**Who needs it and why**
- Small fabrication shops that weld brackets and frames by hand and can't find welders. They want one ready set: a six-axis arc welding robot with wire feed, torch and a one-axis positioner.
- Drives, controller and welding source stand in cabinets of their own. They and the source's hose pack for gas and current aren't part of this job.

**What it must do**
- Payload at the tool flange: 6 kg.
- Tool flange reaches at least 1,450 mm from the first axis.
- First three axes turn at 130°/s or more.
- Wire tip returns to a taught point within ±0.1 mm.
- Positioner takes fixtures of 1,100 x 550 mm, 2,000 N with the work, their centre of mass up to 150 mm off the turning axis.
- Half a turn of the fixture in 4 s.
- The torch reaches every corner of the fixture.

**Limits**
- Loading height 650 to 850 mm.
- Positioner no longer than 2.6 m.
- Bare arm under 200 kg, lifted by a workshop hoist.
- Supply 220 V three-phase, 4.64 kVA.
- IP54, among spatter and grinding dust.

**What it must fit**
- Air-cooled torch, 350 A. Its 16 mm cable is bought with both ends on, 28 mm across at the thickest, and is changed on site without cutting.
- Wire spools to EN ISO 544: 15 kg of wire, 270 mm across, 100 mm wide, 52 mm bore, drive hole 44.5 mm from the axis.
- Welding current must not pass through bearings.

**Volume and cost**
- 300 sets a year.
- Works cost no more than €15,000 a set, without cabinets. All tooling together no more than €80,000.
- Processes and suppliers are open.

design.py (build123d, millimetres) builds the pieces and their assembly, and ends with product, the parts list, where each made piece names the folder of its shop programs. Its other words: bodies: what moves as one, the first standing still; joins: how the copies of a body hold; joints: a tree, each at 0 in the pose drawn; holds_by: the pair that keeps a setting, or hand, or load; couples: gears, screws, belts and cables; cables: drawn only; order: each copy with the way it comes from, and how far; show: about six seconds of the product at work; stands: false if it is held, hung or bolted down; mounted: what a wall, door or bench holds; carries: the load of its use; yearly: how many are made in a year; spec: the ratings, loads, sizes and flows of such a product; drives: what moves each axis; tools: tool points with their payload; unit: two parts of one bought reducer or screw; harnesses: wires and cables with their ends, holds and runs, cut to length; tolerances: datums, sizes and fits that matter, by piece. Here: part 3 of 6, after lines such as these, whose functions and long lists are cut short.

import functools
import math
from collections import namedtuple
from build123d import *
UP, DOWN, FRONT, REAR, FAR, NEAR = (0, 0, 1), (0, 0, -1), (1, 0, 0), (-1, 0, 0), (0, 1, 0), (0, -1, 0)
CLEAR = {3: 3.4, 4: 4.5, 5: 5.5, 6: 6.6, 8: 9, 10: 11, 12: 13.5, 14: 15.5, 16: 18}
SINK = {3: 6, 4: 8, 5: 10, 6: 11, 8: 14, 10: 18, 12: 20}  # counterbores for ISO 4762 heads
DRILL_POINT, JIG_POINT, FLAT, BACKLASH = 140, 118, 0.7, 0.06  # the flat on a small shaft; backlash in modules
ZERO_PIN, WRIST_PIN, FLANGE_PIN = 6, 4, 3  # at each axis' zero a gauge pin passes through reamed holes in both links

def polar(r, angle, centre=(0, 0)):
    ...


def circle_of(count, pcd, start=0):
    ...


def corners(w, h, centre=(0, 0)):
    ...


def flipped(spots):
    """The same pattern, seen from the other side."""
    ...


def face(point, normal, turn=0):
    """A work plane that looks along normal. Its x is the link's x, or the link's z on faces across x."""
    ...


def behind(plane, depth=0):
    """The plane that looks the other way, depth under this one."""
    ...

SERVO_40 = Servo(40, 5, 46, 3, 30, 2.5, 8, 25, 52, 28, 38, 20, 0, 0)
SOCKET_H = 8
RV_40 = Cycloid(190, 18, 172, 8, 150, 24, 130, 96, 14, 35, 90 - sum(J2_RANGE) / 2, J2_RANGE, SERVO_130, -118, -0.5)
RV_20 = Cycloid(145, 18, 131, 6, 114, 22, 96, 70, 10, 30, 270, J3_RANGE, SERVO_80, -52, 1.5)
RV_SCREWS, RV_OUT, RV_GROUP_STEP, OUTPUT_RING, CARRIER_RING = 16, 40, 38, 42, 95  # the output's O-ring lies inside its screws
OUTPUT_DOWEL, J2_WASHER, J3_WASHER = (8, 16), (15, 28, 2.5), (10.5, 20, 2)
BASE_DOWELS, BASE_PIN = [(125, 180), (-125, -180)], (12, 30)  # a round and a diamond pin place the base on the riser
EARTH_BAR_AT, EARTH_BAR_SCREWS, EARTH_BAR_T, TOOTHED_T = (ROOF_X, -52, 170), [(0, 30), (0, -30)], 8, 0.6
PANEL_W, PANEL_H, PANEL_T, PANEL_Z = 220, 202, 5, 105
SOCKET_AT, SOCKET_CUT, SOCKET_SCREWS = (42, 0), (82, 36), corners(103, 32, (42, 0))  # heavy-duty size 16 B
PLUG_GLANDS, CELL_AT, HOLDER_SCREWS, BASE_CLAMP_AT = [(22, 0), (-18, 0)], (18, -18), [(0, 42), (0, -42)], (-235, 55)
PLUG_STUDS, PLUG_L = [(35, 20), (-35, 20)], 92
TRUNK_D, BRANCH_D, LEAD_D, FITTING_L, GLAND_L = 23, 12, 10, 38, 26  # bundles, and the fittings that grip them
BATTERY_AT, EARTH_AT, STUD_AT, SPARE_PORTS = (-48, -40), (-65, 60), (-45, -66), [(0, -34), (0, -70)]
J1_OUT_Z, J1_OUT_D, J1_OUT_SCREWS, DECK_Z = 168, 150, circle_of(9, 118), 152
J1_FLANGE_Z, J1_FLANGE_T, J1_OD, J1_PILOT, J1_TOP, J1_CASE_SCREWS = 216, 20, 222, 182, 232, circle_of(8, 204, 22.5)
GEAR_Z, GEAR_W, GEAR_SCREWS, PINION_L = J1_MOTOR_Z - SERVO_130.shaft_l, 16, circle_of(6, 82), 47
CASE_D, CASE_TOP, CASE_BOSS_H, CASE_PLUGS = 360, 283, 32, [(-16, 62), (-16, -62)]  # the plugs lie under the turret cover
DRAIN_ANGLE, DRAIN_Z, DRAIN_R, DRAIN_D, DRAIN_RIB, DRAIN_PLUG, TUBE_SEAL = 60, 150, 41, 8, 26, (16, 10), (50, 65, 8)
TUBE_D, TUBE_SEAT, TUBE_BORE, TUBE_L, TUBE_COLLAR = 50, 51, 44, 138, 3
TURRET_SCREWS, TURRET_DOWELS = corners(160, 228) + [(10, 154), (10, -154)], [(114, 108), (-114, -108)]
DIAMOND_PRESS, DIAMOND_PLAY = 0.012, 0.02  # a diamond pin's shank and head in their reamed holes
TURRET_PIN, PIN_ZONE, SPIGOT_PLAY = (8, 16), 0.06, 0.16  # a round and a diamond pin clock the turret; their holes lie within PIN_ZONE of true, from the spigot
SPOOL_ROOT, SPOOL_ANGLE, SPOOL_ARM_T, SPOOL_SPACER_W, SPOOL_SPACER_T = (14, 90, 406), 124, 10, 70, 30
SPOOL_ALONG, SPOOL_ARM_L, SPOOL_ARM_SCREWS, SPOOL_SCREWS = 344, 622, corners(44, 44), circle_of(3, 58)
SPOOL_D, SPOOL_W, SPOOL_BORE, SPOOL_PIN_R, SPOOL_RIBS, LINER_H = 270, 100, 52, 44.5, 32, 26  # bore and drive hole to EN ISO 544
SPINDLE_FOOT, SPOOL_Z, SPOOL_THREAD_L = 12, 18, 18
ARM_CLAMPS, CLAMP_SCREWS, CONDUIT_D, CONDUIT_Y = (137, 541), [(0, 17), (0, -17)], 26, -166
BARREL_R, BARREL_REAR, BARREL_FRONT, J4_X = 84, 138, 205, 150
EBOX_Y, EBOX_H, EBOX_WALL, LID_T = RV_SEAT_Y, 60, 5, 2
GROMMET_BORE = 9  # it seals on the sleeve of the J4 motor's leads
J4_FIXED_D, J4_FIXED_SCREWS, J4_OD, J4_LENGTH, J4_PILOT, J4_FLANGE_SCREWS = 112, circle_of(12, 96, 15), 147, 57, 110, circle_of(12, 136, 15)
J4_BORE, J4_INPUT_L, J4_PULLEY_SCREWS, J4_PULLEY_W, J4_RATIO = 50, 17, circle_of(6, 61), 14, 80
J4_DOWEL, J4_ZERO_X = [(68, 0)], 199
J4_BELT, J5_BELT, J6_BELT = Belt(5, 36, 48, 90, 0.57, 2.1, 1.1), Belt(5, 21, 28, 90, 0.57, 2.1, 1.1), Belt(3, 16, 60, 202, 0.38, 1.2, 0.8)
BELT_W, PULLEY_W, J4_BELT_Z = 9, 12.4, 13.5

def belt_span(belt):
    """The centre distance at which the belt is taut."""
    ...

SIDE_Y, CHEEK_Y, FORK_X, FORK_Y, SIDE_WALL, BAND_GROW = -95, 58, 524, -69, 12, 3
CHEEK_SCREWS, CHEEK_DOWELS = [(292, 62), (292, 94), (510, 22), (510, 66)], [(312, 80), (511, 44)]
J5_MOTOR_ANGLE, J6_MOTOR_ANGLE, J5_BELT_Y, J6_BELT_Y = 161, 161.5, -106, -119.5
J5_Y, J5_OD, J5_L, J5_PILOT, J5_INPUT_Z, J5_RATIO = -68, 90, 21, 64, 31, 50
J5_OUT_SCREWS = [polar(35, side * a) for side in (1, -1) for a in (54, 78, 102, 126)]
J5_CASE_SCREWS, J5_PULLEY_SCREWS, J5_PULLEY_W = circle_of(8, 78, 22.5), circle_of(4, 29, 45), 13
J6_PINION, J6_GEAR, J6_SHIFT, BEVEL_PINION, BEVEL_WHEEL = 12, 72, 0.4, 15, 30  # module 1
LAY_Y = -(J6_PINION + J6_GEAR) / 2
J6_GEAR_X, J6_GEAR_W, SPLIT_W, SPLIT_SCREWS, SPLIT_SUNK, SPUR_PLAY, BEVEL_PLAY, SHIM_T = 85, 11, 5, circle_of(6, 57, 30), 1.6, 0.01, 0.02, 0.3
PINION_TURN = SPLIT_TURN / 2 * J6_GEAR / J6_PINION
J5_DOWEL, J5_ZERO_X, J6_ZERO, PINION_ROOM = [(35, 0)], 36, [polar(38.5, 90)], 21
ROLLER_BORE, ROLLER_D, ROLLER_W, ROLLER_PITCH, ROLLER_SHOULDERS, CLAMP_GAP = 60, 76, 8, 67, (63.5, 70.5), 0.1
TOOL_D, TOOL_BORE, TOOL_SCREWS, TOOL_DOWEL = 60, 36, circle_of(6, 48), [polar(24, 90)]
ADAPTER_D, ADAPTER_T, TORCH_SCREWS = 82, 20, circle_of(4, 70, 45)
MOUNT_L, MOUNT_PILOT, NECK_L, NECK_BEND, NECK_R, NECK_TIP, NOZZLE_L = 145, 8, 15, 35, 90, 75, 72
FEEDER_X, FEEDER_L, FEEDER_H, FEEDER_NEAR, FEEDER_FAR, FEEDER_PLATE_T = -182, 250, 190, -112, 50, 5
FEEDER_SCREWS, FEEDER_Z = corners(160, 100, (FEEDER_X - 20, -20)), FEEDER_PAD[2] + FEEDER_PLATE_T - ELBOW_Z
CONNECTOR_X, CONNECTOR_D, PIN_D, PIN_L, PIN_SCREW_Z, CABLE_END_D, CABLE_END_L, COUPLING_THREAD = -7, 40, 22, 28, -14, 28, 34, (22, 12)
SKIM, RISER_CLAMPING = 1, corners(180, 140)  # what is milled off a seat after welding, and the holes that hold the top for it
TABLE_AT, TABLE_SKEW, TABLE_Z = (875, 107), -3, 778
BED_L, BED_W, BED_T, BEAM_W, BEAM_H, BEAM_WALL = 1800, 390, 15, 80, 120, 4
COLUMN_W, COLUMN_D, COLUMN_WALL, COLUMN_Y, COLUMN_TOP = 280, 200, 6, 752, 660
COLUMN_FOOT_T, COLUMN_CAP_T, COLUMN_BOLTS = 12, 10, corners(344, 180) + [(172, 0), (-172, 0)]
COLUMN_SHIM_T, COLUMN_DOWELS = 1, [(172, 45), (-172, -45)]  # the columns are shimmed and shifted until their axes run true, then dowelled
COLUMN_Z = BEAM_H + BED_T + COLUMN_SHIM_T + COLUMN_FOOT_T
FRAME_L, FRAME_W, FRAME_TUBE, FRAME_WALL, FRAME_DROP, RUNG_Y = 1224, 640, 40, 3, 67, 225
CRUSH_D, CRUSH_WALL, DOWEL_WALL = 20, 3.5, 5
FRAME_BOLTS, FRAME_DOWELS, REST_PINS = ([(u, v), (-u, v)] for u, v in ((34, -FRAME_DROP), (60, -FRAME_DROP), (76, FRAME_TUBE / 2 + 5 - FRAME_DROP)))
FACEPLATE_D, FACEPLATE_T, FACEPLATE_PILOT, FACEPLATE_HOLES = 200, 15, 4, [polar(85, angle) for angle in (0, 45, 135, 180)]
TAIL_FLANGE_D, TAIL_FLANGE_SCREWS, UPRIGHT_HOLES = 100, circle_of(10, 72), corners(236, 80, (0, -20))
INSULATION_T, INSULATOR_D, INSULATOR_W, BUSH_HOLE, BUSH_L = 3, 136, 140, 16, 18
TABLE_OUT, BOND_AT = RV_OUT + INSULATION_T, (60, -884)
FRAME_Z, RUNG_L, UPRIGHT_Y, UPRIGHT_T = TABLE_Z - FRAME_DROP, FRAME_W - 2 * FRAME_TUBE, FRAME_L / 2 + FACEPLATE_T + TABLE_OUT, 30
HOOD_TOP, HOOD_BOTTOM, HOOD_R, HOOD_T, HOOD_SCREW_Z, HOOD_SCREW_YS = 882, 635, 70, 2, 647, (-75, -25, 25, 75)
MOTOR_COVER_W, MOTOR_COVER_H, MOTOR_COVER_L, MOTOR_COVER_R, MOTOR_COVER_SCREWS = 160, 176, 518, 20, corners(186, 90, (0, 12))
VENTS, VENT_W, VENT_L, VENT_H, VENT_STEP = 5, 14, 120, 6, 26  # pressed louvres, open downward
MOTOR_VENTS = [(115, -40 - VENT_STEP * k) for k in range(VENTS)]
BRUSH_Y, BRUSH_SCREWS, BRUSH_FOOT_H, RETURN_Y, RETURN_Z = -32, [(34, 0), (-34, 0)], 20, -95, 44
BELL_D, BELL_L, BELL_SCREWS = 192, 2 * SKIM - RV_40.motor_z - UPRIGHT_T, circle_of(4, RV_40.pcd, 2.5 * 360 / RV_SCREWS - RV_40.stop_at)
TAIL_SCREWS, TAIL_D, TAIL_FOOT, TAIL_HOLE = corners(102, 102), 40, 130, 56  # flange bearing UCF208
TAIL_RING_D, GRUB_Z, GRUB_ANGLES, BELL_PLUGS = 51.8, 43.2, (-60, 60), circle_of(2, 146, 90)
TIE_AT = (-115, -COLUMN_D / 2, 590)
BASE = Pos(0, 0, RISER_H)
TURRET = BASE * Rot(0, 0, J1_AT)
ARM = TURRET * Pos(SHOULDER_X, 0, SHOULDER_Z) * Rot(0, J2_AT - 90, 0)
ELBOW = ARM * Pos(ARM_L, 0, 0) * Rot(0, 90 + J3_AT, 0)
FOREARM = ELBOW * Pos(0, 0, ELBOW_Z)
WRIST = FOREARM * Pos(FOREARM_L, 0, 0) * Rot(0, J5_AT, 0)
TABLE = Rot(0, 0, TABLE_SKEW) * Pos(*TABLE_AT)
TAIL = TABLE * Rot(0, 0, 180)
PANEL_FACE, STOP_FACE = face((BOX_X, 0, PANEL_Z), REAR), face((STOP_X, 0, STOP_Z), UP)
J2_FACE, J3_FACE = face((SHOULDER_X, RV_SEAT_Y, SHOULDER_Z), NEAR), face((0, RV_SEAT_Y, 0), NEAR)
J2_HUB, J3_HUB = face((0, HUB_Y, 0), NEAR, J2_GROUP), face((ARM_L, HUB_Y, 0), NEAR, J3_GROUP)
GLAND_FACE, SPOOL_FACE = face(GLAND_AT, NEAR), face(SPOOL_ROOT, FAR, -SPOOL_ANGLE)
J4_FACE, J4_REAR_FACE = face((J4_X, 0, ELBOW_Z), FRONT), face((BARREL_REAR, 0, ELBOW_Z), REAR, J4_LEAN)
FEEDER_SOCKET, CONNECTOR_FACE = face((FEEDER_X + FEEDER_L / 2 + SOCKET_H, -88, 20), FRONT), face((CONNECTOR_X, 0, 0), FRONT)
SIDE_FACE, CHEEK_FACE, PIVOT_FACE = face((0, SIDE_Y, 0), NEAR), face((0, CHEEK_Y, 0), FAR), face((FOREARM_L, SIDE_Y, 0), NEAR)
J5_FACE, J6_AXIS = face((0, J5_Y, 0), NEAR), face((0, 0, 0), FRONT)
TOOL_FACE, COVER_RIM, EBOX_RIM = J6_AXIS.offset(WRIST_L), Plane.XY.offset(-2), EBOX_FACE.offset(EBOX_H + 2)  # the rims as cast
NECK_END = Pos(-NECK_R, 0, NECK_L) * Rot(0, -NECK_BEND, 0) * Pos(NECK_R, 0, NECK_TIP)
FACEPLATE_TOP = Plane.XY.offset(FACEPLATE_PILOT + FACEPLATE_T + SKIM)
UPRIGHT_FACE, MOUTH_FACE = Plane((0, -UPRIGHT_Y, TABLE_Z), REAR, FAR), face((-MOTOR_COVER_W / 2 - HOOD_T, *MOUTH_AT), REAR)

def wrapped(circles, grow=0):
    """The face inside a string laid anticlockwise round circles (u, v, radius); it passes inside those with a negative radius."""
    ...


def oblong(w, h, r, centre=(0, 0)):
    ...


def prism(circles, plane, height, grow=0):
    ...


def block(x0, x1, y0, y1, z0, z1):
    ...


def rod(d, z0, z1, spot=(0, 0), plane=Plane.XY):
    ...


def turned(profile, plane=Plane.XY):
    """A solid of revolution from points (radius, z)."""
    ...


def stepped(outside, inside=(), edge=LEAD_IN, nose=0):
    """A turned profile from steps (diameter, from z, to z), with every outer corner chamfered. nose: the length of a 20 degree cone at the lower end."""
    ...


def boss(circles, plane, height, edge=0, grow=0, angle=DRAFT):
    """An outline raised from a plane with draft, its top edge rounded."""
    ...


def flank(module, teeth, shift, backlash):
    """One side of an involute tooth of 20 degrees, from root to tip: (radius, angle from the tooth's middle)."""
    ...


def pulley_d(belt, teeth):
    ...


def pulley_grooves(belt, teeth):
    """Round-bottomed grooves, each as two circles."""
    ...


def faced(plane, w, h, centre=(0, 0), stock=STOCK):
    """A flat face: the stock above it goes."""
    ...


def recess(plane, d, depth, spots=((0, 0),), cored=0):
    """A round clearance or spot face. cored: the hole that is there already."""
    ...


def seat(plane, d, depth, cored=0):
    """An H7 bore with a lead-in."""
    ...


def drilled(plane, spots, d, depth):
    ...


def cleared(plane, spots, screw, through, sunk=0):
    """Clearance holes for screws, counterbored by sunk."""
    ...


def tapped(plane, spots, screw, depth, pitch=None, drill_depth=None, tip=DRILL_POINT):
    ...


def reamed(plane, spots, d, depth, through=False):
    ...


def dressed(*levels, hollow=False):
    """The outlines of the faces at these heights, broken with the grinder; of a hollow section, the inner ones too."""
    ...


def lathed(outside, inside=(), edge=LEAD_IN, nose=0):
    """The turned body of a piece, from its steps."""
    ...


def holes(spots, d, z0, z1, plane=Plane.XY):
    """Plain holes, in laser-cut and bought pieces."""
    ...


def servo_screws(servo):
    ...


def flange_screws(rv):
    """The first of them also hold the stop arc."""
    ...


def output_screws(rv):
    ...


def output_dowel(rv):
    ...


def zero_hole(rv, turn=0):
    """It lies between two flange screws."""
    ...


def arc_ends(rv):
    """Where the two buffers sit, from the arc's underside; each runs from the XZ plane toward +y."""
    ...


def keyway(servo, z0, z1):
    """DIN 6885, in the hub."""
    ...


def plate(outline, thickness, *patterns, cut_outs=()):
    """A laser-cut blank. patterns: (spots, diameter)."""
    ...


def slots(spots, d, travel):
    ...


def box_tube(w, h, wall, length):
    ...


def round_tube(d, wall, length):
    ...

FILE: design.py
def make_bed_deck():
    with BuildPart() as deck:
        add(plate(oblong(BED_W, BED_L, 6), BED_T))
        dressed(0, BED_T)
        tapped(Plane.XY.offset(BED_T), [(u, v + end * COLUMN_Y) for end in (1, -1) for u, v in COLUMN_BOLTS], 12, BED_T + 4)
        reamed(Plane.XY.offset(BED_T), [(u, v + end * COLUMN_Y) for end in (1, -1) for u, v in COLUMN_DOWELS], 10, BED_T + 1)
        tapped(Plane.XY.offset(BED_T), [BOND_AT], 8, BED_T + 3)  # on a bare patch
    return deck.part


def make_column_foot():
    with BuildPart() as foot:
        add(plate(oblong(BED_W - 10, COLUMN_D + 30, 8), COLUMN_FOOT_T, (COLUMN_BOLTS, CLEAR[12]), ([(0, 0)], 120)))
        dressed(0, COLUMN_FOOT_T)
        reamed(Plane.XY.offset(COLUMN_FOOT_T), COLUMN_DOWELS, 10, COLUMN_FOOT_T + 1)
    return foot.part


def make_column_shim():  # its thickness is chosen at alignment
    beside = [(u, v) for u, v in COLUMN_BOLTS + COLUMN_DOWELS if u > 0]
    return plate(oblong(64, COLUMN_D + 30, 8, (BED_W / 2 - 37, 0)), COLUMN_SHIM_T, (beside, CLEAR[14]))


def make_column():
    with BuildPart() as column:
        add(box_tube(COLUMN_W, COLUMN_D, COLUMN_WALL, COLUMN_TOP - COLUMN_Z))
        for side in (FRONT, REAR):
            tapped(face((side[0] * COLUMN_W / 2, 0, HOOD_SCREW_Z - COLUMN_Z), side), [(0, y) for y in HOOD_SCREW_YS], 5, COLUMN_WALL + 2)
        tapped(face(TIE_AT, NEAR), [(0, -COLUMN_Z)], 5, COLUMN_WALL + 2)
    return column.part


def make_column_cap():
    with BuildPart() as cap:
        add(plate(oblong(COLUMN_W - 4, COLUMN_D - 4, 10), COLUMN_CAP_T))
        tapped(face((0, BRUSH_Y, COLUMN_CAP_T), UP), BRUSH_SCREWS, 6, COLUMN_CAP_T + 2)
    return cap.part


def arch(half, bottom, top, r):
    return [(3 - half, bottom + 3, 3), (half - 3, bottom + 3, 3), (half - r, top - r, r), (r - half, top - r, r)]


def upright(*patterns):
    return plate(arch(COLUMN_W / 2 - 4, COLUMN_TOP + COLUMN_CAP_T - TABLE_Z, HOOD_TOP - TABLE_Z - 4, HOOD_R - 2), UPRIGHT_T, *patterns)


def make_head_upright():
    with BuildPart() as head:
        add(upright(([(0, 0)], RV_40.body - 6)))
        cleared(Plane.XY.offset(UPRIGHT_T), UPRIGHT_HOLES, 6, UPRIGHT_T)  # they hold it on the mill
        front, back = Plane.XY.offset(UPRIGHT_T - SKIM), behind(Plane.XY, -SKIM)
        for side in (front, back):
            recess(side.offset(SKIM), BELL_D + 2, SKIM, cored=RV_40.body - 8)
        seat(front, RV_40.body, UPRIGHT_T - 0.5, cored=RV_40.body - 8)
        tapped(front, flange_screws(RV_40), 8, 18)
        reamed(front, zero_hole(RV_40), ZERO_PIN, 10)
        recess(back, RV_40.body + 5.6, 1.6, cored=RV_40.body - 8)  # for the bell's O-ring
        tapped(back, BELL_SCREWS, 8, 22)
    return head.part


def make_tail_upright():
    with BuildPart() as tail:
        add(upright(([(0, 0)], TAIL_HOLE)))
        tapped(Plane.XY.offset(UPRIGHT_T), TAIL_SCREWS, 14, UPRIGHT_T + 4)
    return tail.part


def make_tail_insulator():
    with BuildPart() as sheet:
        add(prism(oblong(INSULATOR_W, INSULATOR_W, 2), Plane.XY, INSULATION_T))
        recess(Plane.XY.offset(INSULATION_T), TAIL_HOLE - 4, INSULATION_T + 0.5)
        drilled(Plane.XY.offset(INSULATION_T), TAIL_SCREWS, BUSH_HOLE, INSULATION_T + 0.5)
    return sheet.part


def make_faceplate_insulator():
    """A shallow cup over the reducer's output: it centres the faceplate, and shuts the grease in."""
    with BuildPart() as cup:
        lathed([(INSULATOR_D, 0, FACEPLATE_PILOT + INSULATION_T)], edge=0.3)
        seat(behind(Plane.XY), RV_40.out_d, FACEPLATE_PILOT)
        floor = behind(Plane.XY, -FACEPLATE_PILOT)
        drilled(floor, output_screws(RV_40), BUSH_HOLE, INSULATION_T + 0.5)
        reamed(floor, flipped(output_dowel(RV_40)), OUTPUT_DOWEL[0], INSULATION_T + 1)
    return cup.part


def faceplate(pilot, screws, hole):
    """Centred by the recess in its back. The frame lies on a milled band, against two rest pins; two dowels carry the torque."""
    top, thick, band = FACEPLATE_TOP, FACEPLATE_TOP.origin.Z, FACEPLATE_TOP.offset(-SKIM)
    add(plate([(0, 0, FACEPLATE_D / 2)], thick))
    dressed(0, thick)
    tapped(top, FACEPLATE_HOLES, 8, thick + 3)
    drilled(top, screws, hole, thick + 0.5)
    seat(behind(Plane.XY), pilot, FACEPLATE_PILOT)
    faced(band, FACEPLATE_D, 64, (0, FRAME_TUBE / 2 - FRAME_DROP - 31), stock=SKIM)
    tapped(band, FRAME_BOLTS, 12, thick + 3)
    reamed(band, FRAME_DOWELS, 12, thick, through=True)
    reamed(top, REST_PINS, 10, 14)


def make_faceplate():
    with BuildPart() as disc:
        faceplate(INSULATOR_D + 0.15, output_screws(RV_40), BUSH_HOLE)
        reamed(FACEPLATE_TOP, zero_hole(RV_40), ZERO_PIN, FACEPLATE_TOP.origin.Z + 1, through=True)
        reamed(behind(Plane.XY, -FACEPLATE_PILOT), flipped(output_dowel(RV_40)), OUTPUT_DOWEL[0], 9)
    return disc.part


def make_tail_faceplate():
    with BuildPart() as disc:
        faceplate(TAIL_FLANGE_D, TAIL_FLANGE_SCREWS, CLEAR[8])
    return disc.part


def make_frame_rail():
    return box_tube(FRAME_TUBE, FRAME_TUBE, FRAME_WALL, FRAME_L)


def make_frame_rung():
    return box_tube(FRAME_TUBE, FRAME_TUBE, FRAME_WALL, RUNG_L)


def make_frame_end():
    with BuildPart() as end:
        add(make_frame_rung())
        drilled(face((0, FRAME_TUBE / 2, RUNG_L / 2), FAR), [(0, u) for u, _ in FRAME_BOLTS + FRAME_DOWELS], CRUSH_D, FRAME_TUBE + 0.5)
    return end.part


def make_crush_sleeve():  # carries a frame bolt's clamping force across the tube
    return round_tube(CRUSH_D, CRUSH_WALL, FRAME_TUBE)


def make_dowel_sleeve():
    with BuildPart() as sleeve:
        add(round_tube(CRUSH_D, DOWEL_WALL, FRAME_TUBE))
        reamed(Plane.XY.offset(FRAME_TUBE), [(0, 0)], 12, FRAME_TUBE + 1)
    return sleeve.part


def hooped(width, height, r, length):
    """Sheet bent to an arch, by its inside sizes. The crown's underside is z = 0, and it runs along y from 0."""
    with BuildPart() as hoop:
        with BuildSketch(Plane.XZ):
            with Locations((0, -height)):
                RectangleRounded(width + 2 * HOOD_T, 2 * (height + HOOD_T), r + HOOD_T)
                RectangleRounded(width, 2 * height, r, mode=Mode.SUBTRACT)
                Rectangle(2 * width, 2 * height, align=(Align.CENTER, Align.MAX), mode=Mode.SUBTRACT)
        extrude(amount=-length)
    return hoop.part


def make_hood():
    with BuildPart() as hood:
        add(hooped(COLUMN_W, HOOD_TOP - HOOD_BOTTOM, HOOD_R, COLUMN_D))
        dressed(HOOD_BOTTOM - HOOD_TOP)
        holes([(COLUMN_D / 2 + y, HOOD_SCREW_Z - HOOD_TOP) for y in HOOD_SCREW_YS], CLEAR[5], -COLUMN_W, COLUMN_W, Plane.YZ)
    return hood.part


def hood_end(*cut_outs):
    return plate(arch(COLUMN_W / 2 + HOOD_T, HOOD_BOTTOM - TABLE_Z, HOOD_TOP + HOOD_T - TABLE_Z, HOOD_R + HOOD_T), HOOD_T, cut_outs=cut_outs)


def make_head_hood_end():
    with BuildPart() as end:
        add(hood_end(motor_window()))
        tapped(Plane.XY.offset(HOOD_T), MOTOR_COVER_SCREWS, 4, HOOD_T + 2)
    return end.part


def motor_window():
    return oblong(MOTOR_COVER_W - 6, MOTOR_COVER_H - 6, MOTOR_COVER_R)


def make_motor_cover_flange():
    return plate(oblong(MOTOR_COVER_W + 42, MOTOR_COVER_H + 16, 10), HOOD_T, (MOTOR_COVER_SCREWS, CLEAR[4]), cut_outs=[motor_window()])


def make_tail_hood_end():  # its window keeps 8 clear of the brush's terminal bar
    return hood_end(oblong(46, 30, 4, (0, COLUMN_TOP + COLUMN_CAP_T + RETURN_Z - 7 - TABLE_Z)))


def louvres(half):
    """The louvres' hoods on two faces, half from the cover's middle."""
    hoods = []
    for side in (1, -1):
        for y, z in MOTOR_VENTS:
            a, b, c, d = ((side * half, *spot) for spot in corners(VENT_L, VENT_W, (y, z)))
            left, right = ((side * (half + VENT_H), y + end * (VENT_L / 2 - VENT_H), z - VENT_W / 2) for end in (-1, 1))
            hoods.append(Solid(Shell([Face(Wire.make_polygon(facet)) for facet in ((a, b, c, d), (a, right, left, b), (c, left, right, d), (a, d, right), (b, left, c))])))
    return hoods


def make_motor_cover():
    with BuildPart() as cover:
        add(hooped(MOTOR_COVER_W, MOTOR_COVER_H, MOTOR_COVER_R, MOTOR_COVER_L))
        dressed(-MOTOR_COVER_H)
        add(louvres(MOTOR_COVER_W / 2 + HOOD_T))
        add(louvres(MOTOR_COVER_W / 2), mode=Mode.SUBTRACT)
        cleared(MOUTH_FACE, CLAMP_SCREWS, 5, HOOD_T)
    return cover.part


def make_motor_cover_end():
    return plate(arch(MOTOR_COVER_W / 2 + HOOD_T, -MOTOR_COVER_H / 2, MOTOR_COVER_H / 2 + HOOD_T, MOTOR_COVER_R + HOOD_T), HOOD_T)


# ======== Bought units

def servo_section(servo):
    """A motor's square body, its corners relieved for the flange screws."""
    relief = 0.75 * servo.screw + 1.5
    with BuildSketch() as section:
        Rectangle(servo.side, servo.side)
        for spot in circle_of(4, servo.pcd + 2 * math.sqrt(2) * (20 - relief), 45):
            with Locations(spot):
                RectangleRounded(40, 40, relief, mode=Mode.SUBTRACT)
    return section.sketch


def servo_sockets(servo):
    """Mouths of the power and the encoder socket: on the side of x, or on the back of the smallest motor."""
    back = -servo.stator - servo.brake
    if servo is SERVO_40:
        return [face((x, 0, back - servo.cap_l - 3), DOWN) for x in (7, -7)]
    return [face((servo.side / 2 + SOCKET_H, 0, back + servo.brake / 2), FRONT), face((servo.cap / 2 + SOCKET_H, 0, back - servo.cap_l / 2), FRONT)]


@functools.cache
def make_servo_stator(servo):
    """The flange's face is z = 0 and the shaft points up."""
    with BuildPart() as stator:
        extrude(servo_section(servo), amount=-servo.stator)
        add(prism(oblong(servo.side, servo.side, servo.side / 10), Plane.XY, -servo.flange))
        add(turned(stepped([(servo.pilot, -1, servo.pilot_h)])))
        holes(servo_screws(servo), CLEAR[servo.screw], -servo.flange, 0)
        holes([(0, 0)], servo.side / 2 + 1, -servo.stator, -servo.flange)
        holes([(0, 0)], servo.shaft + 4.1, -servo.flange, servo.pilot_h)
    return stator.part


@functools.cache
def make_servo_rotor(servo):
    with BuildPart() as rotor:
        core = (4 - servo.stator, -servo.flange - 0.2)
        add(turned(stepped([(servo.shaft, -servo.stator - servo.brake - 6, core[0]), (servo.side / 2, *core), (servo.shaft + 4, core[1], servo.pilot_h + 2),
                            (servo.shaft, servo.pilot_h + 2, servo.shaft_l - 0.5)])))
        if servo.key:  # DIN 6885 key, fitted by the motor's maker
            add(prism(slots([(0, 0)], servo.key, servo.shaft_l - 22)[0], face((0, 0, servo.shaft_l / 2 + 4), FRONT), servo.shaft / 2 + servo.key / 2 - 0.5))
        else:
            add(block(servo.shaft / 2 - FLAT, 10, -5, 5, 5, servo.shaft_l), mode=Mode.SUBTRACT)
        if servo.end_screw:
            holes([(0, 0)], servo.end_screw, servo.shaft_l - 18, servo.shaft_l)
    return rotor.part


@functools.cache
def make_servo_brake(servo):
    with BuildPart() as brake:
        extrude(Pos(0, 0, -servo.stator) * servo_section(servo), amount=-servo.brake)
        holes([(0, 0)], servo.shaft + 0.1, -servo.stator - servo.brake, 0)
        if servo is not SERVO_40:
            add(rod(20, -SOCKET_H - 1, 0, plane=servo_sockets(servo)[0]))
    return brake.part


@functools.cache
def make_servo_encoder(servo):
    front = -servo.stator - servo.brake
    power, signal = servo_sockets(servo)
    with BuildPart() as encoder:
        add(turned(stepped([(servo.cap, front - servo.cap_l, front)], edge=1.5)))
        holes([(0, 0)], servo.shaft + 0.5, front - 7, front)
        add([prism(oblong(9, 13, 1), mouth, -4) for mouth in (power, signal)] if servo is SERVO_40 else rod(14, -SOCKET_H - 2, 0, plane=signal))
    return encoder.part


def ring_groove(d, z):
    """For an O-ring of 2 mm cord, in a spigot."""
    add(turned([(d / 2 - 1.6, z - 1.4), (d / 2 + 1, z - 1.4), (d / 2 + 1, z + 1.4), (d / 2 - 1.6, z + 1.4)]), mode=Mode.SUBTRACT)


@functools.cache
def make_o_ring(d):
    """As it lies in the groove of a spigot of diameter d."""
    with BuildPart() as ring:
        Torus(d / 2 - 0.6, 1)
    return ring.part


def face_groove(bore, plane):
    """For an O-ring of 2 mm cord, squeezed by a fifth."""
    add(turned([(bore / 2 - 0.4, 0), (bore / 2 - 0.4, -1.6), (bore / 2 + 2.4, -1.6), (bore / 2 + 2.4, 0)], plane), mode=Mode.SUBTRACT)


@functools.cache
def make_face_ring(bore):
    with BuildPart() as ring:
        Torus(bore / 2 + 1, 1)
    return ring.part


@functools.cache
def make_cycloid_case(rv):
    with BuildPart() as case:
        add(turned(stepped([(rv.body - 0.04, -rv.depth, 0), (rv.od, 0, rv.flange), (rv.body, rv.flange, RV_OUT - 7)],
                           [(rv.hub + 2, -rv.depth, 4 - rv.depth), (rv.out_d + 0.1, 4 - rv.depth, RV_OUT - 7)])))
        ring_groove(rv.body, -6)
        holes(flange_screws(rv), CLEAR[rv.screw], 0, rv.flange)
        holes(zero_hole(rv), CLEAR[ZERO_PIN], 0, rv.flange)
        holes(flange_screws(rv), SINK[rv.screw], rv.flange - rv.screw, rv.flange)
    return case.part


@functools.cache
def make_cycloid_output(rv):
    with BuildPart() as output:
        add(turned(stepped([(rv.out_d - 0.04, 4.1 - rv.depth, RV_OUT)], [(rv.hub + 1, 4.1 - rv.depth, RV_OUT)])))
        holes(output_screws(rv), rv.out_screw, RV_OUT - 25, RV_OUT)
        holes(output_dowel(rv), OUTPUT_DOWEL[0], RV_OUT - OUTPUT_DOWEL[1] / 2, RV_OUT)
        face_groove(OUTPUT_RING, Plane.XY.offset(RV_OUT))
    return output.part


@functools.cache
def make_cycloid_input(rv):
    """The reducer's input pinion, keyed for the motor's shaft; z = 0 is the motor's face."""
    start, shaft_end, top = rv.servo.pilot_h + 2, rv.servo.shaft_l, input_top(rv)
    with BuildPart() as pinion:
        add(turned(stepped([(rv.hub, start, top)], [(rv.servo.shaft, start, shaft_end), (CLEAR[rv.servo.end_screw], shaft_end, top)])))
        add(keyway(rv.servo, start, shaft_end), mode=Mode.SUBTRACT)
    return pinion.part


def input_top(rv):
    return 25 - rv.motor_z


def make_j1_reducer_case():
    low = J1_FLANGE_Z - J1_FLANGE_T
    with BuildPart() as case:
        add(turned(stepped([(J1_PILOT, J1_OUT_Z + 8, low), (J1_OD, low, J1_FLANGE_Z), (J1_PILOT - 0.04, J1_FLANGE_Z, J1_TOP)],
                           [(J1_OUT_D + 0.1, J1_OUT_Z + 8, J1_TOP - 4), (120, J1_TOP - 4, J1_TOP)])))
        ring_groove(J1_PILOT, J1_FLANGE_Z + 6)
        holes(J1_CASE_SCREWS, CLEAR[10], low, J1_FLANGE_Z)
    return case.part


def make_j1_reducer_carrier():
    with BuildPart() as carrier:
        add(turned(stepped([(J1_OUT_D - 0.04, J1_OUT_Z, J1_TOP - 4.1)], [(66.1, J1_OUT_Z, J1_TOP - 4.1)])))
        holes(J1_OUT_SCREWS, 10, J1_OUT_Z, J1_OUT_Z + 22)
        face_groove(CARRIER_RING, face((0, 0, J1_OUT_Z), DOWN))
    return carrier.part


def make_j1_reducer_input():
    with BuildPart() as hub:
        add(turned(stepped([(66, J1_OUT_Z + 20, J1_TOP - 4), (94, J1_TOP - 4, GEAR_Z), (65.96, GEAR_Z, GEAR_Z + 3)], [(TUBE_D + 2, J1_OUT_Z + 20, GEAR_Z + 3)])))
        holes(GEAR_SCREWS, 6, GEAR_Z - 12, GEAR_Z)
    return hub.part


def make_j4_reducer_ring():
    """The circular spline, which stands still on the elbow."""
    with BuildPart() as ring:
        add(turned(stepped([(J4_FIXED_D - 0.04, 0, 22)], [(58.2, 0, 22)])))
        holes(J4_FIXED_SCREWS, 5, 0, 10)
    return ring.part


def make_j4_reducer_output():
    with BuildPart() as output:
        add(turned(stepped([(124, 5, J4_LENGTH - 12), (J4_OD, J4_LENGTH - 12, J4_LENGTH), (J4_PILOT - 0.04, J4_LENGTH, J4_LENGTH + 4)],
                           [(J4_FIXED_D + 0.1, 5, 22.1), (58.2, 22.1, J4_LENGTH + 4)])))
        holes(J4_FLANGE_SCREWS, CLEAR[5], J4_LENGTH - 12, J4_LENGTH)
        holes(J4_DOWEL, 5, J4_LENGTH - 12, J4_LENGTH)
        holes([(0, 0)], WRIST_PIN, -8, 0, face((0, -J4_OD / 2, J4_ZERO_X - J4_X), NEAR))
    return output.part


def make_j4_reducer_input():
    with BuildPart() as shaft:
        add(turned(stepped([(J4_BORE + 2.96, -J4_INPUT_L - 2, -J4_INPUT_L), (69, -J4_INPUT_L, -0.2), (58, -0.2, J4_LENGTH - 2)], [(J4_BORE, -J4_INPUT_L - 2, J4_LENGTH - 2)])))
        holes(J4_PULLEY_SCREWS, 4, -J4_INPUT_L, 8 - J4_INPUT_L)
    return shaft.part


def make_j5_reducer_output():
    with BuildPart() as output:
        add(turned(stepped([(J5_OD, 0, 10)], [(30, 0, 2), (17, 2, 9), (14, 9, 10)], edge=0.3)))
        holes(J5_OUT_SCREWS, 4, 0, 9)
        holes(J5_DOWEL, 4, 0, 6)
    return output.part


def make_j5_reducer_case():
    with BuildPart() as case:
        add(turned(stepped([(J5_OD, 10.1, J5_L), (J5_PILOT - 0.04, J5_L, J5_L + 6)], [(24.2, 10.1, 23), (38, 23, J5_L + 6)])))
        holes(J5_CASE_SCREWS, 4, J5_L - 8, J5_L)
    return case.part


def make_j5_reducer_input():
    with BuildPart() as shaft:
        add(turned(stepped([(24, 10.2, 23.2), (36, 23.2, J5_INPUT_Z), (15.96, J5_INPUT_Z, J5_INPUT_Z + 2)], [(12, 10.2, J5_INPUT_Z + 2)])))
        holes(J5_PULLEY_SCREWS, 3, J5_INPUT_Z - 7.2, J5_INPUT_Z)
    return shaft.part


def flatted_bore(d, z0, z1, flat_from, flat_to):
    add(rod(d, z0, z1) - block(d / 2 - FLAT + 0.02, d, -d, d, flat_from, flat_to), mode=Mode.SUBTRACT)


def bevel_teeth(teeth, mate, phase):
    """Straight bevel teeth of module 1 on their cone, whose apex is the origin."""
    cone = math.atan2(teeth, mate)
    sin, cos, back, small = math.sin(cone), math.cos(cone), teeth / math.cos(cone), 0.72

    def on_cone(height):
        return teeth / 2 + height * cos, mate / 2 - height * sin

    side = [(on_cone(r - back / 2), a / cos) for r, a in flank(1, back, 0, BEVEL_PLAY / 2)]
    rays = [polar(r / z, phase + k * 360 / teeth + way * a) for k in range(teeth) for way in (-1, 1) for (r, z), a in side[::-way]]
    tip, root = on_cone(0.97), on_cone(-1.6)
    with BuildPart() as gear:
        add(Solid.make_loft([Wire.make_polygon([(u * z, v * z, z) for u, v in rays]) for z in (0.25 * mate, 0.7 * mate)], ruled=True))
        add(turned([(0, small * root[1]), (small * root[0], small * root[1]), (small * tip[0], small * tip[1]), tip, root, (0, root[1])]), mode=Mode.INTERSECT)
    return gear.part


def make_bevel_wheel():
    with BuildPart() as wheel:
        add(bevel_teeth(BEVEL_WHEEL, BEVEL_PINION, 3 + PINION_TURN))
        add(turned(stepped([(22, 8, 18), (10.5, 18, 19 - SHIM_T)], edge=0.3)))
        holes([(0, 0)], 14, 0, 9)
        flatted_bore(8, 9, 19, 9.5, 18)
    return wheel.part


def make_bevel_pinion():
    with BuildPart() as pinion:
        add(bevel_teeth(BEVEL_PINION, BEVEL_WHEEL, 12))
        add(turned(stepped([(13, 15.3, 21.4), (11, 21.4, 22 - SHIM_T)], edge=0.2)))
        flatted_bore(6, 0, 22, 11, 21.3)
        holes([(0, 0)], 3, 0, 7, face((0, 0, 18.8), FRONT))
    return pinion.part


def hub_middle(hub):
    return (hub[1] + hub[2]) / 2


def make_motor_pulley(belt, servo, middle, hub):
    """A flanged pulley, its teeth centred on middle and its hub (diameter, from z, to z) tapped for a set screw; z = 0 is the motor's face."""
    with BuildPart() as pulley:
        add(toothed_rim(belt, belt.small, middle))
        add(rod(*hub))
        holes([(0, 0)], servo.shaft, 0, 40)
        holes([(0, 0)], 4, 0, hub[0], face((0, 0, hub_middle(hub)), FRONT))
        if servo.key:
            add(keyway(servo, 0, 40), mode=Mode.SUBTRACT)
    return pulley.part


def toothed_rim(belt, teeth, middle):
    d, low = pulley_d(belt, teeth), middle - PULLEY_W / 2
    with BuildPart() as rim:
        add(rod(d, low, low + PULLEY_W))
        add([prism(groove, Plane.XY.offset(low), PULLEY_W) for groove in pulley_grooves(belt, teeth)], mode=Mode.SUBTRACT)
        add([rod(d + 4.5, z, z + 1) for z in (low, low + PULLEY_W - 1)])
    return rim.part


def make_j6_pulley():
    with BuildPart() as pulley:
        add(toothed_rim(J6_BELT, J6_BELT.large, LAY_Y - J6_BELT_Y))
        add(rod(11, 70, 72))
        holes([(0, 0)], 20, 78, 90)
        flatted_bore(8, 70, 78, 71, 77.5)
    return pulley.part


def make_belt(belt):
    """The driven pulley is at the origin, the motor's along x. The teeth are drawn on the free runs only."""
    span, (large, small) = belt_span(belt), (pulley_d(belt, n) / 2 for n in (belt.large, belt.small))
    wheels, normal = [(0, 0, large), (span, 0, small)], math.degrees(math.acos((large - small) / span))
    free = range(4, int(span * math.sin(math.radians(normal)) / belt.pitch) - 2)
    with BuildPart() as loop:
        with BuildSketch(Plane.XY.offset(-BELT_W / 2)):
            add(wrapped(wheels, belt.land + belt.back))
            add(wrapped(wheels), mode=Mode.SUBTRACT)
            r = 0.3 * belt.pitch
            with Locations(*[polar(k * belt.pitch, side * (normal - 90), polar(large - belt.depth + r, side * normal)) for side in (1, -1) for k in free]):
                Circle(r)
        extrude(amount=BELT_W)
    return loop.part


@functools.cache
def make_bearing_inner(d, outside, width):
    with BuildPart() as ring:
        add(turned(stepped([(d + 0.32 * (outside - d), 0, width)], [(d, 0, width)], edge=0.2)))
    return ring.part


@functools.cache
def make_bearing_outer(d, outside, width):
    """With its balls and shields."""
    shield, race = d + 0.32 * (outside - d) + 0.1, d + 0.72 * (outside - d)
    with BuildPart() as ring:
        add(turned(stepped([(outside, 0, width)], [(race, 0, 0.3), (shield, 0.3, width - 0.3), (race, width - 0.3, width)], edge=0.2)))
    return ring.part


def roller_track(gap=0):
    """The V in which the crossed rollers run, as points (radius, z)."""
    land, middle = ROLLER_PITCH / 2 - 0.6 + gap, ROLLER_W / 2
    return [(land, middle - 1.4), (land - 1.4, middle), (land, middle + 1.4)]


def make_j6_bearing_inner():
    with BuildPart() as ring:
        add(turned(stepped([(2 * roller_track()[0][0], 0, ROLLER_W)], [(ROLLER_BORE, 0, ROLLER_W)], edge=0.2)))
        add(turned(roller_track()), mode=Mode.SUBTRACT)
    return ring.part


def make_j6_bearing_outer():
    """With its rollers, drawn as one ring."""
    track, race = roller_track(0.05), ROLLER_PITCH + 1.2
    with BuildPart() as ring:
        add(turned(stepped([(ROLLER_D, 0, ROLLER_W)], [(race, 0, 0.3), (2 * track[0][0], 0.3, ROLLER_W - 0.3), (race, ROLLER_W - 0.3, ROLLER_W)], edge=0.2)))
        add(turned(track))
    return ring.part


@functools.cache
def make_lip_seal(d, outside, width):
    """DIN 3760 A; the open side looks down."""
    r, rim, lip = d / 2, outside / 2, min(2, (outside - d) / 5)
    with BuildPart() as seal:
        add(turned([(rim, 0), (rim, width), (r + 1, width), (r, 2), (r, 1.2), (r + lip, 1.2), (r + 1.2 * lip, width - 1.5), (rim - 1.5, width - 1.5), (rim - 1.5, 0)]))
    return seal.part


def make_sealing_cap():
    with BuildPart() as cap:
        add(turned(stepped([(34, -6, 0)])))
        holes([(0, 0)], 30, -6, -2)
    return cap.part


def hexagon(across_flats, z0, z1):
    return Solid.extrude(Face(Wire.make_polygon([(*spot, z0) for spot in circle_of(6, across_flats / math.cos(math.pi / 6))])), (0, 0, z1 - z0))


@functools.cache
def cap_screw(d, length):
    """ISO 4762."""
    head, key = {3: (5.5, 2.5), 4: (7, 3), 5: (8.5, 4), 6: (10, 5), 8: (13, 6), 10: (16, 8), 12: (18, 10), 14: (21, 12), 16: (24, 14)}[d]
    with BuildPart() as screw:
        add(turned([(0, -length), (d / 2 - 0.4, -length), (d / 2, 0.4 - length), (d / 2, 0), (head / 2, 0), (head / 2, 0.9 * d), (head / 2 - 0.1 * d, d), (0, d)]))
        add(hexagon(key, 0.45 * d, d), mode=Mode.SUBTRACT)
    return screw.part


@functools.cache
def button_screw(d, length):
    """ISO 7380."""
    head, key = {3: (5.7, 2), 4: (7.6, 2.5), 5: (9.5, 3), 6: (10.5, 4)}[d]
    with BuildPart() as screw:
        with BuildSketch(Plane.XZ):
            with BuildLine():
                Polyline((0.45 * d, 0.55 * d), (0, 0.55 * d), (0, -length), (d / 2, -length), (d / 2, 0), (head / 2, 0), (head / 2, 0.08 * d))
                RadiusArc((0.45 * d, 0.55 * d), (head / 2, 0.08 * d), d)
            make_face()
        revolve()
        add(hexagon(key, 0.2 * d, d), mode=Mode.SUBTRACT)
    return screw.part


@functools.cache
def hex_bolt(d, length):
    """ISO 4017."""
    flats, head = {8: (13, 5.3), 12: (18, 7.5), 16: (24, 10)}[d]
    with BuildPart() as bolt:
        add([hexagon(flats, 0, head), rod(d, -length, 0)])
    return bolt.part


@functools.cache
def set_screw(d, length):
    """ISO 4026."""
    with BuildPart() as screw:
        add(turned(stepped([(d, -length, 0)], edge=0.3)))
        add(hexagon(d / 2, -1.8, 0), mode=Mode.SUBTRACT)
    return screw.part


@functools.cache
def washer(bore, outside, thickness):
    with BuildPart() as disc:
        add(rod(outside, 0, thickness))
        holes([(0, 0)], bore, 0, thickness)
    return disc.part


@functools.cache
def dowel(d, length):
    with BuildPart() as pin:
        add(turned(stepped([(d, 0, length)], edge=d / 10)))
    return pin.part


def make_diamond_pin(d, length):
    """A round p6 shank, a neck, and an f7 head that is relieved to two lands, so that its H7 hole may lie 0.07 off along x."""
    half, edge, land = length / 2, d / 10, d / 5
    shank, neck, head = (d + DIAMOND_PRESS) / 2, d / 2 - edge, (d - DIAMOND_PLAY) / 2
    with BuildPart() as pin:
        add(turned([(0, 0), (neck, 0), (shank, edge), (shank, half - edge), (neck, half), (head, half + edge), (head, length - edge), (neck, length), (0, length)]))
        with BuildSketch(Plane.XY.offset(half)):
            Rectangle(2 * d, 2 * d)
            Polygon(*[(side * u, side * v) for side in (1, -1) for u, v in ((land / 2, -d / 2), (d / 3, 0), (land / 2, d / 2))], align=None, mode=Mode.SUBTRACT)
        extrude(amount=half, mode=Mode.SUBTRACT)
    return pin.part


@functools.cache
def make_grease_plug():
    """DIN 908 M10 x 1."""
    with BuildPart() as plug:
        add(turned(stepped([(10, -8, 0), (14, 0, 3)], edge=0.3)))
        add(hexagon(5, -2, 3), mode=Mode.SUBTRACT)
    return plug.part


@functools.cache
def make_port_plug():
    """A push-in fitting for the user's air, shut by its blanking plug."""
    with BuildPart() as fitting:
        add(turned(stepped([(10, -7, 0), (13, 0, 18), (11, 18, 21), (8, 21, 27)])))
        add(hexagon(14, 0, 7))
    return fitting.part


def make_earth_stud():
    """For the cell's protective bond, with collar and nut."""
    with BuildPart() as stud:
        add(turned(stepped([(6, 0.5 - PANEL_T, 16)])))
        add([hexagon(10, 0, 3), hexagon(10, 8, 13)])
    return stud.part


def make_drain_plug():
    """DIN 906 M16 x 1.5; its taper is drawn straight."""
    with BuildPart() as plug:
        add(turned(stepped([(DRAIN_PLUG[0], -DRAIN_PLUG[1], 0)])))
        add(hexagon(8, -5, 0), mode=Mode.SUBTRACT)
    return plug.part


@functools.cache
def make_buffer(d, height, stud, stud_l):
    with BuildPart() as buffer:
        add(turned(stepped([(stud, -stud_l, 0), (d, 0, height)])))
    return buffer.part


def make_eye_bolt(d, length):
    """DIN 580: M10 for 230 kg, M12 for 340 kg. The ring lies along x, as the slings pull."""
    with BuildPart() as bolt:
        add(turned(stepped([(d, -length, 0), (2.5 * d, 0, 0.8 * d)])))
        with Locations((0, 0, 2.3 * d)):
            Torus(1.75 * d, d / 2, rotation=(90, 0, 0))
    return bolt.part


@functools.cache
def make_gland(thread, thread_l, flats, length, bore, mouth):
    """A cable gland or conduit fitting; the thread points down."""
    with BuildPart() as gland:
        add(turned([(bore / 2, -thread_l), (thread / 2, -thread_l), (thread / 2, 0), (flats / 2 - 1, 0), (flats / 2 - 1, length - 5), (flats / 2 - 4, length),
                    (mouth / 2, length), (mouth / 2, 8), (bore / 2, 5)]))
        add(hexagon(flats, 0, 7) - rod(mouth + 1, 0, 7))
    return gland.part


def make_grommet():
    with BuildPart() as grommet:
        add(turned(stepped([(23, -2, 0), (20, 0, EBOX_WALL), (25, EBOX_WALL, EBOX_WALL + 2)], [(GROMMET_BORE, -2, EBOX_WALL + 2)])))
    return grommet.part


@functools.cache
def make_cable_clamp(bore, height, half_span, screw):
    """A polyamide block that closes round a bundle along x, height above its foot, with two threaded inserts in the foot."""
    with BuildPart() as clamp:
        add(prism(oblong(2 * (half_span + screw), height + bore / 2 + 4, 3, (0, (height + bore / 2 + 4) / 2)), Plane.YZ.offset(-7), 14))
        holes([(0, height)], bore, -7, 7, Plane.YZ)
        holes([(0, half_span), (0, -half_span)], screw, 0, 11)
    return clamp.part

def make_earth_bar():
    """Its eight terminals open toward -x."""
    with BuildPart() as bar:
        add(prism(oblong(12, 72, 1), Plane.XY, EARTH_BAR_T))
        holes(EARTH_BAR_SCREWS, CLEAR[5], 0, EARTH_BAR_T)
    return bar.part


def make_tie_mount():
    with BuildPart() as mount:
        add(prism(oblong(16, 24, 3), Plane.XY, 9))
        add(block(-8, 8, -4, 4, 5.5, 7.5), mode=Mode.SUBTRACT)
        holes([(0, 0)], CLEAR[5], 0, 9)
        holes([(0, 0)], SINK[5], 2.5, 9)
    return mount.part


def make_tube_plug():
    inside = FRAME_TUBE - 2 * FRAME_WALL
    with BuildPart() as plug:
        add(boss(oblong(FRAME_TUBE, FRAME_TUBE, 2 * FRAME_WALL), Plane.XY, 3, 1.5))
        add(prism(oblong(inside, inside, FRAME_WALL), Plane.XY, -14))
        add(prism(oblong(inside - 4, inside - 4, 1), Plane.XY, -14), mode=Mode.SUBTRACT)
    return plug.part


def make_base_socket():
    """Bulkhead housing, size 16 B, with its insert and two latches."""
    with BuildPart() as socket:
        add(prism(oblong(113, 43, 4), Plane.XY, 5))
        add(prism(oblong(93, 43, 5), Plane.XY, 28))
        add(prism(oblong(SOCKET_CUT[0] - 2, SOCKET_CUT[1] - 2, 3), Plane.XY, -10))
        add([prism([(0.8 * u, 16, 7), (u, 28 + z, 5)], Plane.XZ.offset(v), 1) for u, z in PLUG_STUDS for v in (21.5, -22.5)])
        holes([(u, 28 + z) for u, z in PLUG_STUDS], 5.1, -23, 23, Plane.XZ)
        holes(corners(103, 32), CLEAR[4], 0, 5)
    return socket.part


def make_base_plug():
    with BuildPart() as plug:
        add(boss(oblong(93, 42.6, 5), Plane.XY, PLUG_L - GLAND_L, 5, angle=1))
        add([rod(5, -21.9, 21.9, spot, Plane.XZ) for spot in PLUG_STUDS])  # the socket's latches snap over these
        holes(PLUG_GLANDS, 25, PLUG_L - GLAND_L - 8, PLUG_L)
    return plug.part


def make_battery_holder():
    with BuildPart() as holder:
        add(prism(oblong(70, 94, 4), Plane.XY, 26))
        add([rod(33, -31, 31, (v, 20), Plane.YZ) for v in CELL_AT], mode=Mode.SUBTRACT)
        add([block(-31, 31, v - 16.1, v + 16.1, 20, 26) for v in CELL_AT], mode=Mode.SUBTRACT)
        add([block(-31, 31, v - 1, v + 1, 4, 26) for v in (37, -37)], mode=Mode.SUBTRACT)  # frees the lips that snap over the cells
        holes([(0, 42), (0, -42)], 4, 0, 9)
    return holder.part


def make_cell():
    with BuildPart() as cell:
        add(turned(stepped([(33, -31, 29.5), (9, 29.5, 31)])))
    return cell.part


def make_spool_spindle():
    """Its head holds the hub's sprung friction brake."""
    end = SPOOL_Z + SPOOL_W + SPOOL_THREAD_L
    with BuildPart() as spindle:
        add(turned(stepped([(80, 0, SPINDLE_FOOT), (29.8, SPINDLE_FOOT, end), (40, end, end + 4)])))
        holes(SPOOL_SCREWS, 8, 0, SPINDLE_FOOT)
    return spindle.part


def make_spool_hub():
    thread, end = SPOOL_Z + SPOOL_W, SPOOL_Z + SPOOL_W + SPOOL_THREAD_L
    with BuildPart() as hub:
        add(turned(stepped([(104, SPINDLE_FOOT, SPOOL_Z), (50, SPOOL_Z, thread), (48, thread, end)], [(30, SPINDLE_FOOT, end)], edge=1)))
        add(rod(9, SPOOL_Z, SPOOL_Z + 12, (SPOOL_PIN_R, 0)))  # drive pin
    return hub.part


def make_spool():
    with BuildPart() as spool:
        add(turned(stepped([(SPOOL_D, 0, 8), (130, 8, SPOOL_W - 8), (SPOOL_D, SPOOL_W - 8, SPOOL_W)], [(SPOOL_BORE, 0, SPOOL_W)], edge=1)))
        between_ribs = [[(*polar(74, a), 5.5), (*polar(119, a), 10)] for a in (k * 360 / SPOOL_RIBS for k in range(SPOOL_RIBS))]
        add([prism(field, Plane.XY.offset(z), 5) for field in between_ribs for z in (0, SPOOL_W - 5)], mode=Mode.SUBTRACT)
        holes([(SPOOL_PIN_R, 0)], 10, 0, 14)
    return spool.part


def make_welding_wire():
    return washer(130, SPOOL_D - 40, SPOOL_W - 16)


def make_spool_nut():
    with BuildPart() as nut:
        add(turned(stepped([(78, 0, 16)], [(48, 0, 16)], edge=1)))
        holes(circle_of(8, 86), 16, 0, 16)
    return nut.part


def make_liner_holder():
    """Carries the quick coupling of the wire liner, which points along x. The wire is live: 10 of plastic lie between it and the bolt."""
    with BuildPart() as holder:
        add(prism(oblong(24, 24, 3), Plane.XY, LINER_H + 12))
        add(turned(stepped([(18, 11, 45), (14, 45, 75)]), face((0, 0, LINER_H), FRONT)))
        holes([(0, LINER_H)], 4, -12, 75, Plane.YZ)
        add(turned([(0, -12), (7, -12), (2, -4), (0, -4)], face((0, 0, LINER_H), FRONT)), mode=Mode.SUBTRACT)  # ceramic inlet
        holes([(0, 0)], 8, 0, 14)
    return holder.part


def make_feeder_case():
    """In the forearm's frame with J4 at zero; the wire runs along x."""
    side, middle = face((FEEDER_X, FEEDER_FAR, FEEDER_Z + FEEDER_H / 2), NEAR), -FEEDER_Z - FEEDER_H / 2
    with BuildPart() as case:
        add(prism(oblong(FEEDER_L, FEEDER_H, 8), side, FEEDER_FAR - FEEDER_NEAR))
        add(prism(oblong(FEEDER_L - 6, FEEDER_H - 16, 5, (0, 5)), side.offset(3), 200), mode=Mode.SUBTRACT)
        add(turned(stepped([(12, -180, -150), (18, -150, -FEEDER_L / 2 + 1)]), face((FEEDER_X, 0, 0), FRONT)))  # liner coupling
        add(turned(stepped([(52, -51, -35), (CONNECTOR_D, -35, 0)]), CONNECTOR_FACE))  # torch connector
        holes([(0, 0)], PIN_D, -PIN_L - 0.5, 0, CONNECTOR_FACE)
        holes([(CONNECTOR_X + PIN_SCREW_Z, 0)], 8, 0, CONNECTOR_D / 2)
        add([rod(d, -1, h, spot, face((FEEDER_X - FEEDER_L / 2, 0, 0), REAR)) for d, h, spot in ((26, 22, (-42, -75)), (22, 24, (-45, -25)), (12, 28, (-45, 25)))])  # current, voltage sense, gas
        add(rod(20, -SOCKET_H - 1, 0, plane=FEEDER_SOCKET))  # feed motor, gas valve and collision switch
        add(turned(stepped([(76, -55, 1)], edge=4), Plane(side.location * Pos(20, middle - 25))))  # feed motor
        holes(FEEDER_SCREWS, 8, FEEDER_Z, FEEDER_Z + 12)
    return case.part


def make_feeder_drive():
    """Drive plate, four rolls, their two pressure arms and the gas valve."""
    wall = face((FEEDER_X + 20, FEEDER_FAR - 3, 0), NEAR)
    with BuildPart() as drive:
        add(prism(oblong(150, 100, 10), wall, 38))
        add([rod(30, 38, 54, spot, wall) for spot in corners(60, 31)])
        add([prism([(side * 8, 42, 7), (side * 66, 40, 5)], wall.offset(38), 16) for side in (1, -1)])
        add(prism(oblong(44, 26, 4, (-95, -36)), wall, 32))
    return drive.part


def make_feeder_door():
    with BuildPart() as door:
        add(boss(oblong(FEEDER_L, FEEDER_H, 8), Plane.XY, 8, 4))
        add(prism(oblong(220, 42, 3), Plane.XY.offset(6), 3), mode=Mode.SUBTRACT)
        add([prism(rib, Plane.XY.offset(7), 4) for rib in slots([(u, v) for u in (-78, 0, 78) for v in (-66, -44, 44, 66)], 9, 54)])
        add([rod(12, 7, 12, (u, -82)) for u in (-88, 88)])  # quarter-turn catches
    return door.part


def make_power_pin():
    """The torch cable's end at the feeder; the set screw bears on its flat."""
    with BuildPart() as pin:
        add(turned(stepped([(PIN_D - 0.1, -PIN_L, 0), (CABLE_END_D, 0, CABLE_END_L)], [(5, -PIN_L, CABLE_END_L)], edge=1.5)))
        add(block(PIN_D / 2 - 1, PIN_D, -PIN_D, PIN_D, PIN_SCREW_Z - 5, PIN_SCREW_Z + 5), mode=Mode.SUBTRACT)
    return pin.part


def make_torch_cable_coupling():
    """The torch cable's end at the mount, with spanner flats of 24."""
    with BuildPart() as coupling:
        add(turned(stepped([(CABLE_END_D, -CABLE_END_L, 0), (COUPLING_THREAD[0], 0, COUPLING_THREAD[1])], [(5, -CABLE_END_L, COUPLING_THREAD[1])], edge=1)))
        add([Rot(0, 0, turn) * block(12, CABLE_END_D, -CABLE_END_D, CABLE_END_D, -16, -4) for turn in (0, 180)], mode=Mode.SUBTRACT)
    return coupling.part


def make_torch_mount():
    """With the collision switch and the swivel for the torch cable."""
    with BuildPart() as mount:
        add(turned(stepped([(TOOL_BORE - 0.1, -MOUNT_PILOT, 0), (ADAPTER_D - 2, 0, 7), (58, 7, 42), (48, 42, 50), (54, 50, 58), (46, 58, 66), (52, 66, 84), (36, 84, 108),
                            (44, 108, 136), (28, 136, MOUNT_L)], [(6, -MOUNT_PILOT, MOUNT_L)], edge=1.5)))
        holes(TORCH_SCREWS, CLEAR[5], 0, 7)
        holes([(0, 0)], COUPLING_THREAD[0], -MOUNT_PILOT, COUPLING_THREAD[1] + 3 - MOUNT_PILOT)
    return mount.part


def make_torch_neck():
    bend_end = (NECK_END * Pos(0, 0, -NECK_TIP)).position
    with BuildPart() as neck:
        with BuildLine() as path:
            Line((0, 0, 0), (0, 0, NECK_L))
            TangentArc((0, 0, NECK_L), bend_end, tangent=UP)
            Line(bend_end, NECK_END.position)
        with BuildSketch():
            Circle(9.5)
            Circle(3, mode=Mode.SUBTRACT)
        sweep(path=path.wire())
    return neck.part


def make_torch_nozzle():
    """Gas nozzle and contact tip."""
    with BuildPart() as nozzle:
        add(turned([(0.6, 0), (12, 0), (12, NOZZLE_L - 22), (9, NOZZLE_L), (7.5, NOZZLE_L), (10, NOZZLE_L - 22), (10, 20), (4, 20), (3, NOZZLE_L), (0.6, NOZZLE_L)]))
    return nozzle.part


def make_tail_bearing_housing():
    with BuildPart() as housing:
        add(prism(oblong(TAIL_FOOT, TAIL_FOOT, 14), Plane.XY, 16))
        add(boss([(0, 0, 50)], Plane.XY, 36, 4))
        holes([(0, 0)], TAIL_RING_D + 0.1, 0, 36)
        holes(TAIL_SCREWS, BUSH_HOLE, 0, 16)
    return housing.part


def make_tail_bearing_insert():
    with BuildPart() as insert:
        add(turned(stepped([(TAIL_RING_D, 2, 51.2)], [(TAIL_D, 2, 51.2)])))
        for angle in GRUB_ANGLES:
            holes([(0, 0)], 8, 0, TAIL_D, face((0, 0, GRUB_Z), (*polar(1, angle), 0)))
    return insert.part


@functools.cache
def make_insulating_bush():
    with BuildPart() as bush:
        add(turned(stepped([(BUSH_HOLE - 0.3, -BUSH_L, 0), (J2_WASHER[1], 0, INSULATION_T)], [(14.1, -BUSH_L, INSULATION_T)], edge=0.2)))
    return bush.part


def make_earth_brush():
    """A sprung copper-graphite brush, bedded to the tail shaft, in a holder whose terminal bar reaches out of the hood."""
    axis = TABLE_Z - COLUMN_TOP - COLUMN_CAP_T
    with BuildPart() as brush:
        add(prism(oblong(44, 48, 3), Plane.XY.offset(BRUSH_FOOT_H), axis - BRUSH_FOOT_H - 28))
        add(prism(oblong(32, 40, 1), Plane.XY.offset(axis - 28), 15))
        holes([(0, axis)], TAIL_D, -20, 20, Plane.XZ)
        add(block(-15, 15, RETURN_Y - 15, 0, RETURN_Z - 14, RETURN_Z))
        holes([(0, RETURN_Y)], 12, RETURN_Z - 14, RETURN_Z)
    return brush.part


def make_brush_insulator():
    with BuildPart() as foot:
        add([prism(oblong(90, 48, 4), Plane.XY, 8), prism(oblong(48, 48, 3), Plane.XY, BRUSH_FOOT_H)])
        holes(BRUSH_SCREWS, CLEAR[6], 0, 8)
    return foot.part


# ======== Places

def at(link, plane, z=0, turn=0):
    return link * plane.location * Pos(0, 0, z) * Rot(0, 0, turn)


def on(place, spots, z=0):
    return [place * Pos(*spot, z) for spot in spots]


def under(place, spots, z=0):
    """Like on, for pieces that point the other way."""
    return [spot * Rot(180, 0, 0) for spot in on(place, spots, z)]


def set_screw_at(place, z, tip_r, length):
    return place * face((tip_r + length, 0, z), FRONT).location


def hood_screws(side):
    return on(at(TABLE, face((side[0] * (COLUMN_W / 2 + HOOD_T), 0, HOOD_SCREW_Z), side)), [(0, end * COLUMN_Y + y) for end in (1, -1) for y in HOOD_SCREW_YS])


PANEL, STOP, GLAND, SPOOL_ARM = at(BASE, PANEL_FACE), at(BASE, STOP_FACE), at(TURRET, GLAND_FACE), at(TURRET, SPOOL_FACE, SPOOL_SPACER_T)
BASE_PINS = [at(BASE, Plane((*spot, 0), (*spot, 0), UP), -17) for spot in BASE_DOWELS]
TURRET_PINS = [at(TURRET, Plane((*spot, CASE_TOP), (*spot, 0), UP), -TURRET_PIN[1] / 2) for spot in TURRET_DOWELS]
CHEEK_PINS = [at(FOREARM, Plane((x, CHEEK_Y, z), (x - u, 0, z - v), FAR), -7) for (x, z), (u, v) in zip(CHEEK_DOWELS, CHEEK_DOWELS[::-1])]
SOCKET, BATTERY = PANEL * Pos(*SOCKET_AT, PANEL_T), PANEL * Pos(*BATTERY_AT) * Rot(180, 0, 0)
SPOOL, LINER_HOLDER = on(SPOOL_ARM, [(SPOOL_ALONG, 0), (SPOOL_ARM_L, 0)], SPOOL_ARM_T)
J2_UNIT, J3_UNIT, TABLE_UNIT, TAIL_UNIT = at(TURRET, J2_FACE), at(ELBOW, J3_FACE), at(TABLE, UPRIGHT_FACE), at(TAIL, UPRIGHT_FACE)
J2_BUFFERS, J3_BUFFERS = ([unit * Pos(0, 0, rv.flange) * end for end in arc_ends(rv)] for unit, rv in ((J2_UNIT, RV_40), (J3_UNIT, RV_20)))
J2_OUT, J3_OUT, J4_UNIT, J4_REAR = at(ARM, J2_HUB, -RV_OUT), at(ARM, J3_HUB, -RV_OUT), at(ELBOW, J4_FACE), at(ELBOW, J4_REAR_FACE)
J5_UNIT, J5_OUT, J6_UNIT, TOOL = at(FOREARM, PIVOT_FACE, SIDE_Y - J5_Y), at(WRIST, J5_FACE), at(WRIST, J6_AXIS), at(WRIST, TOOL_FACE)
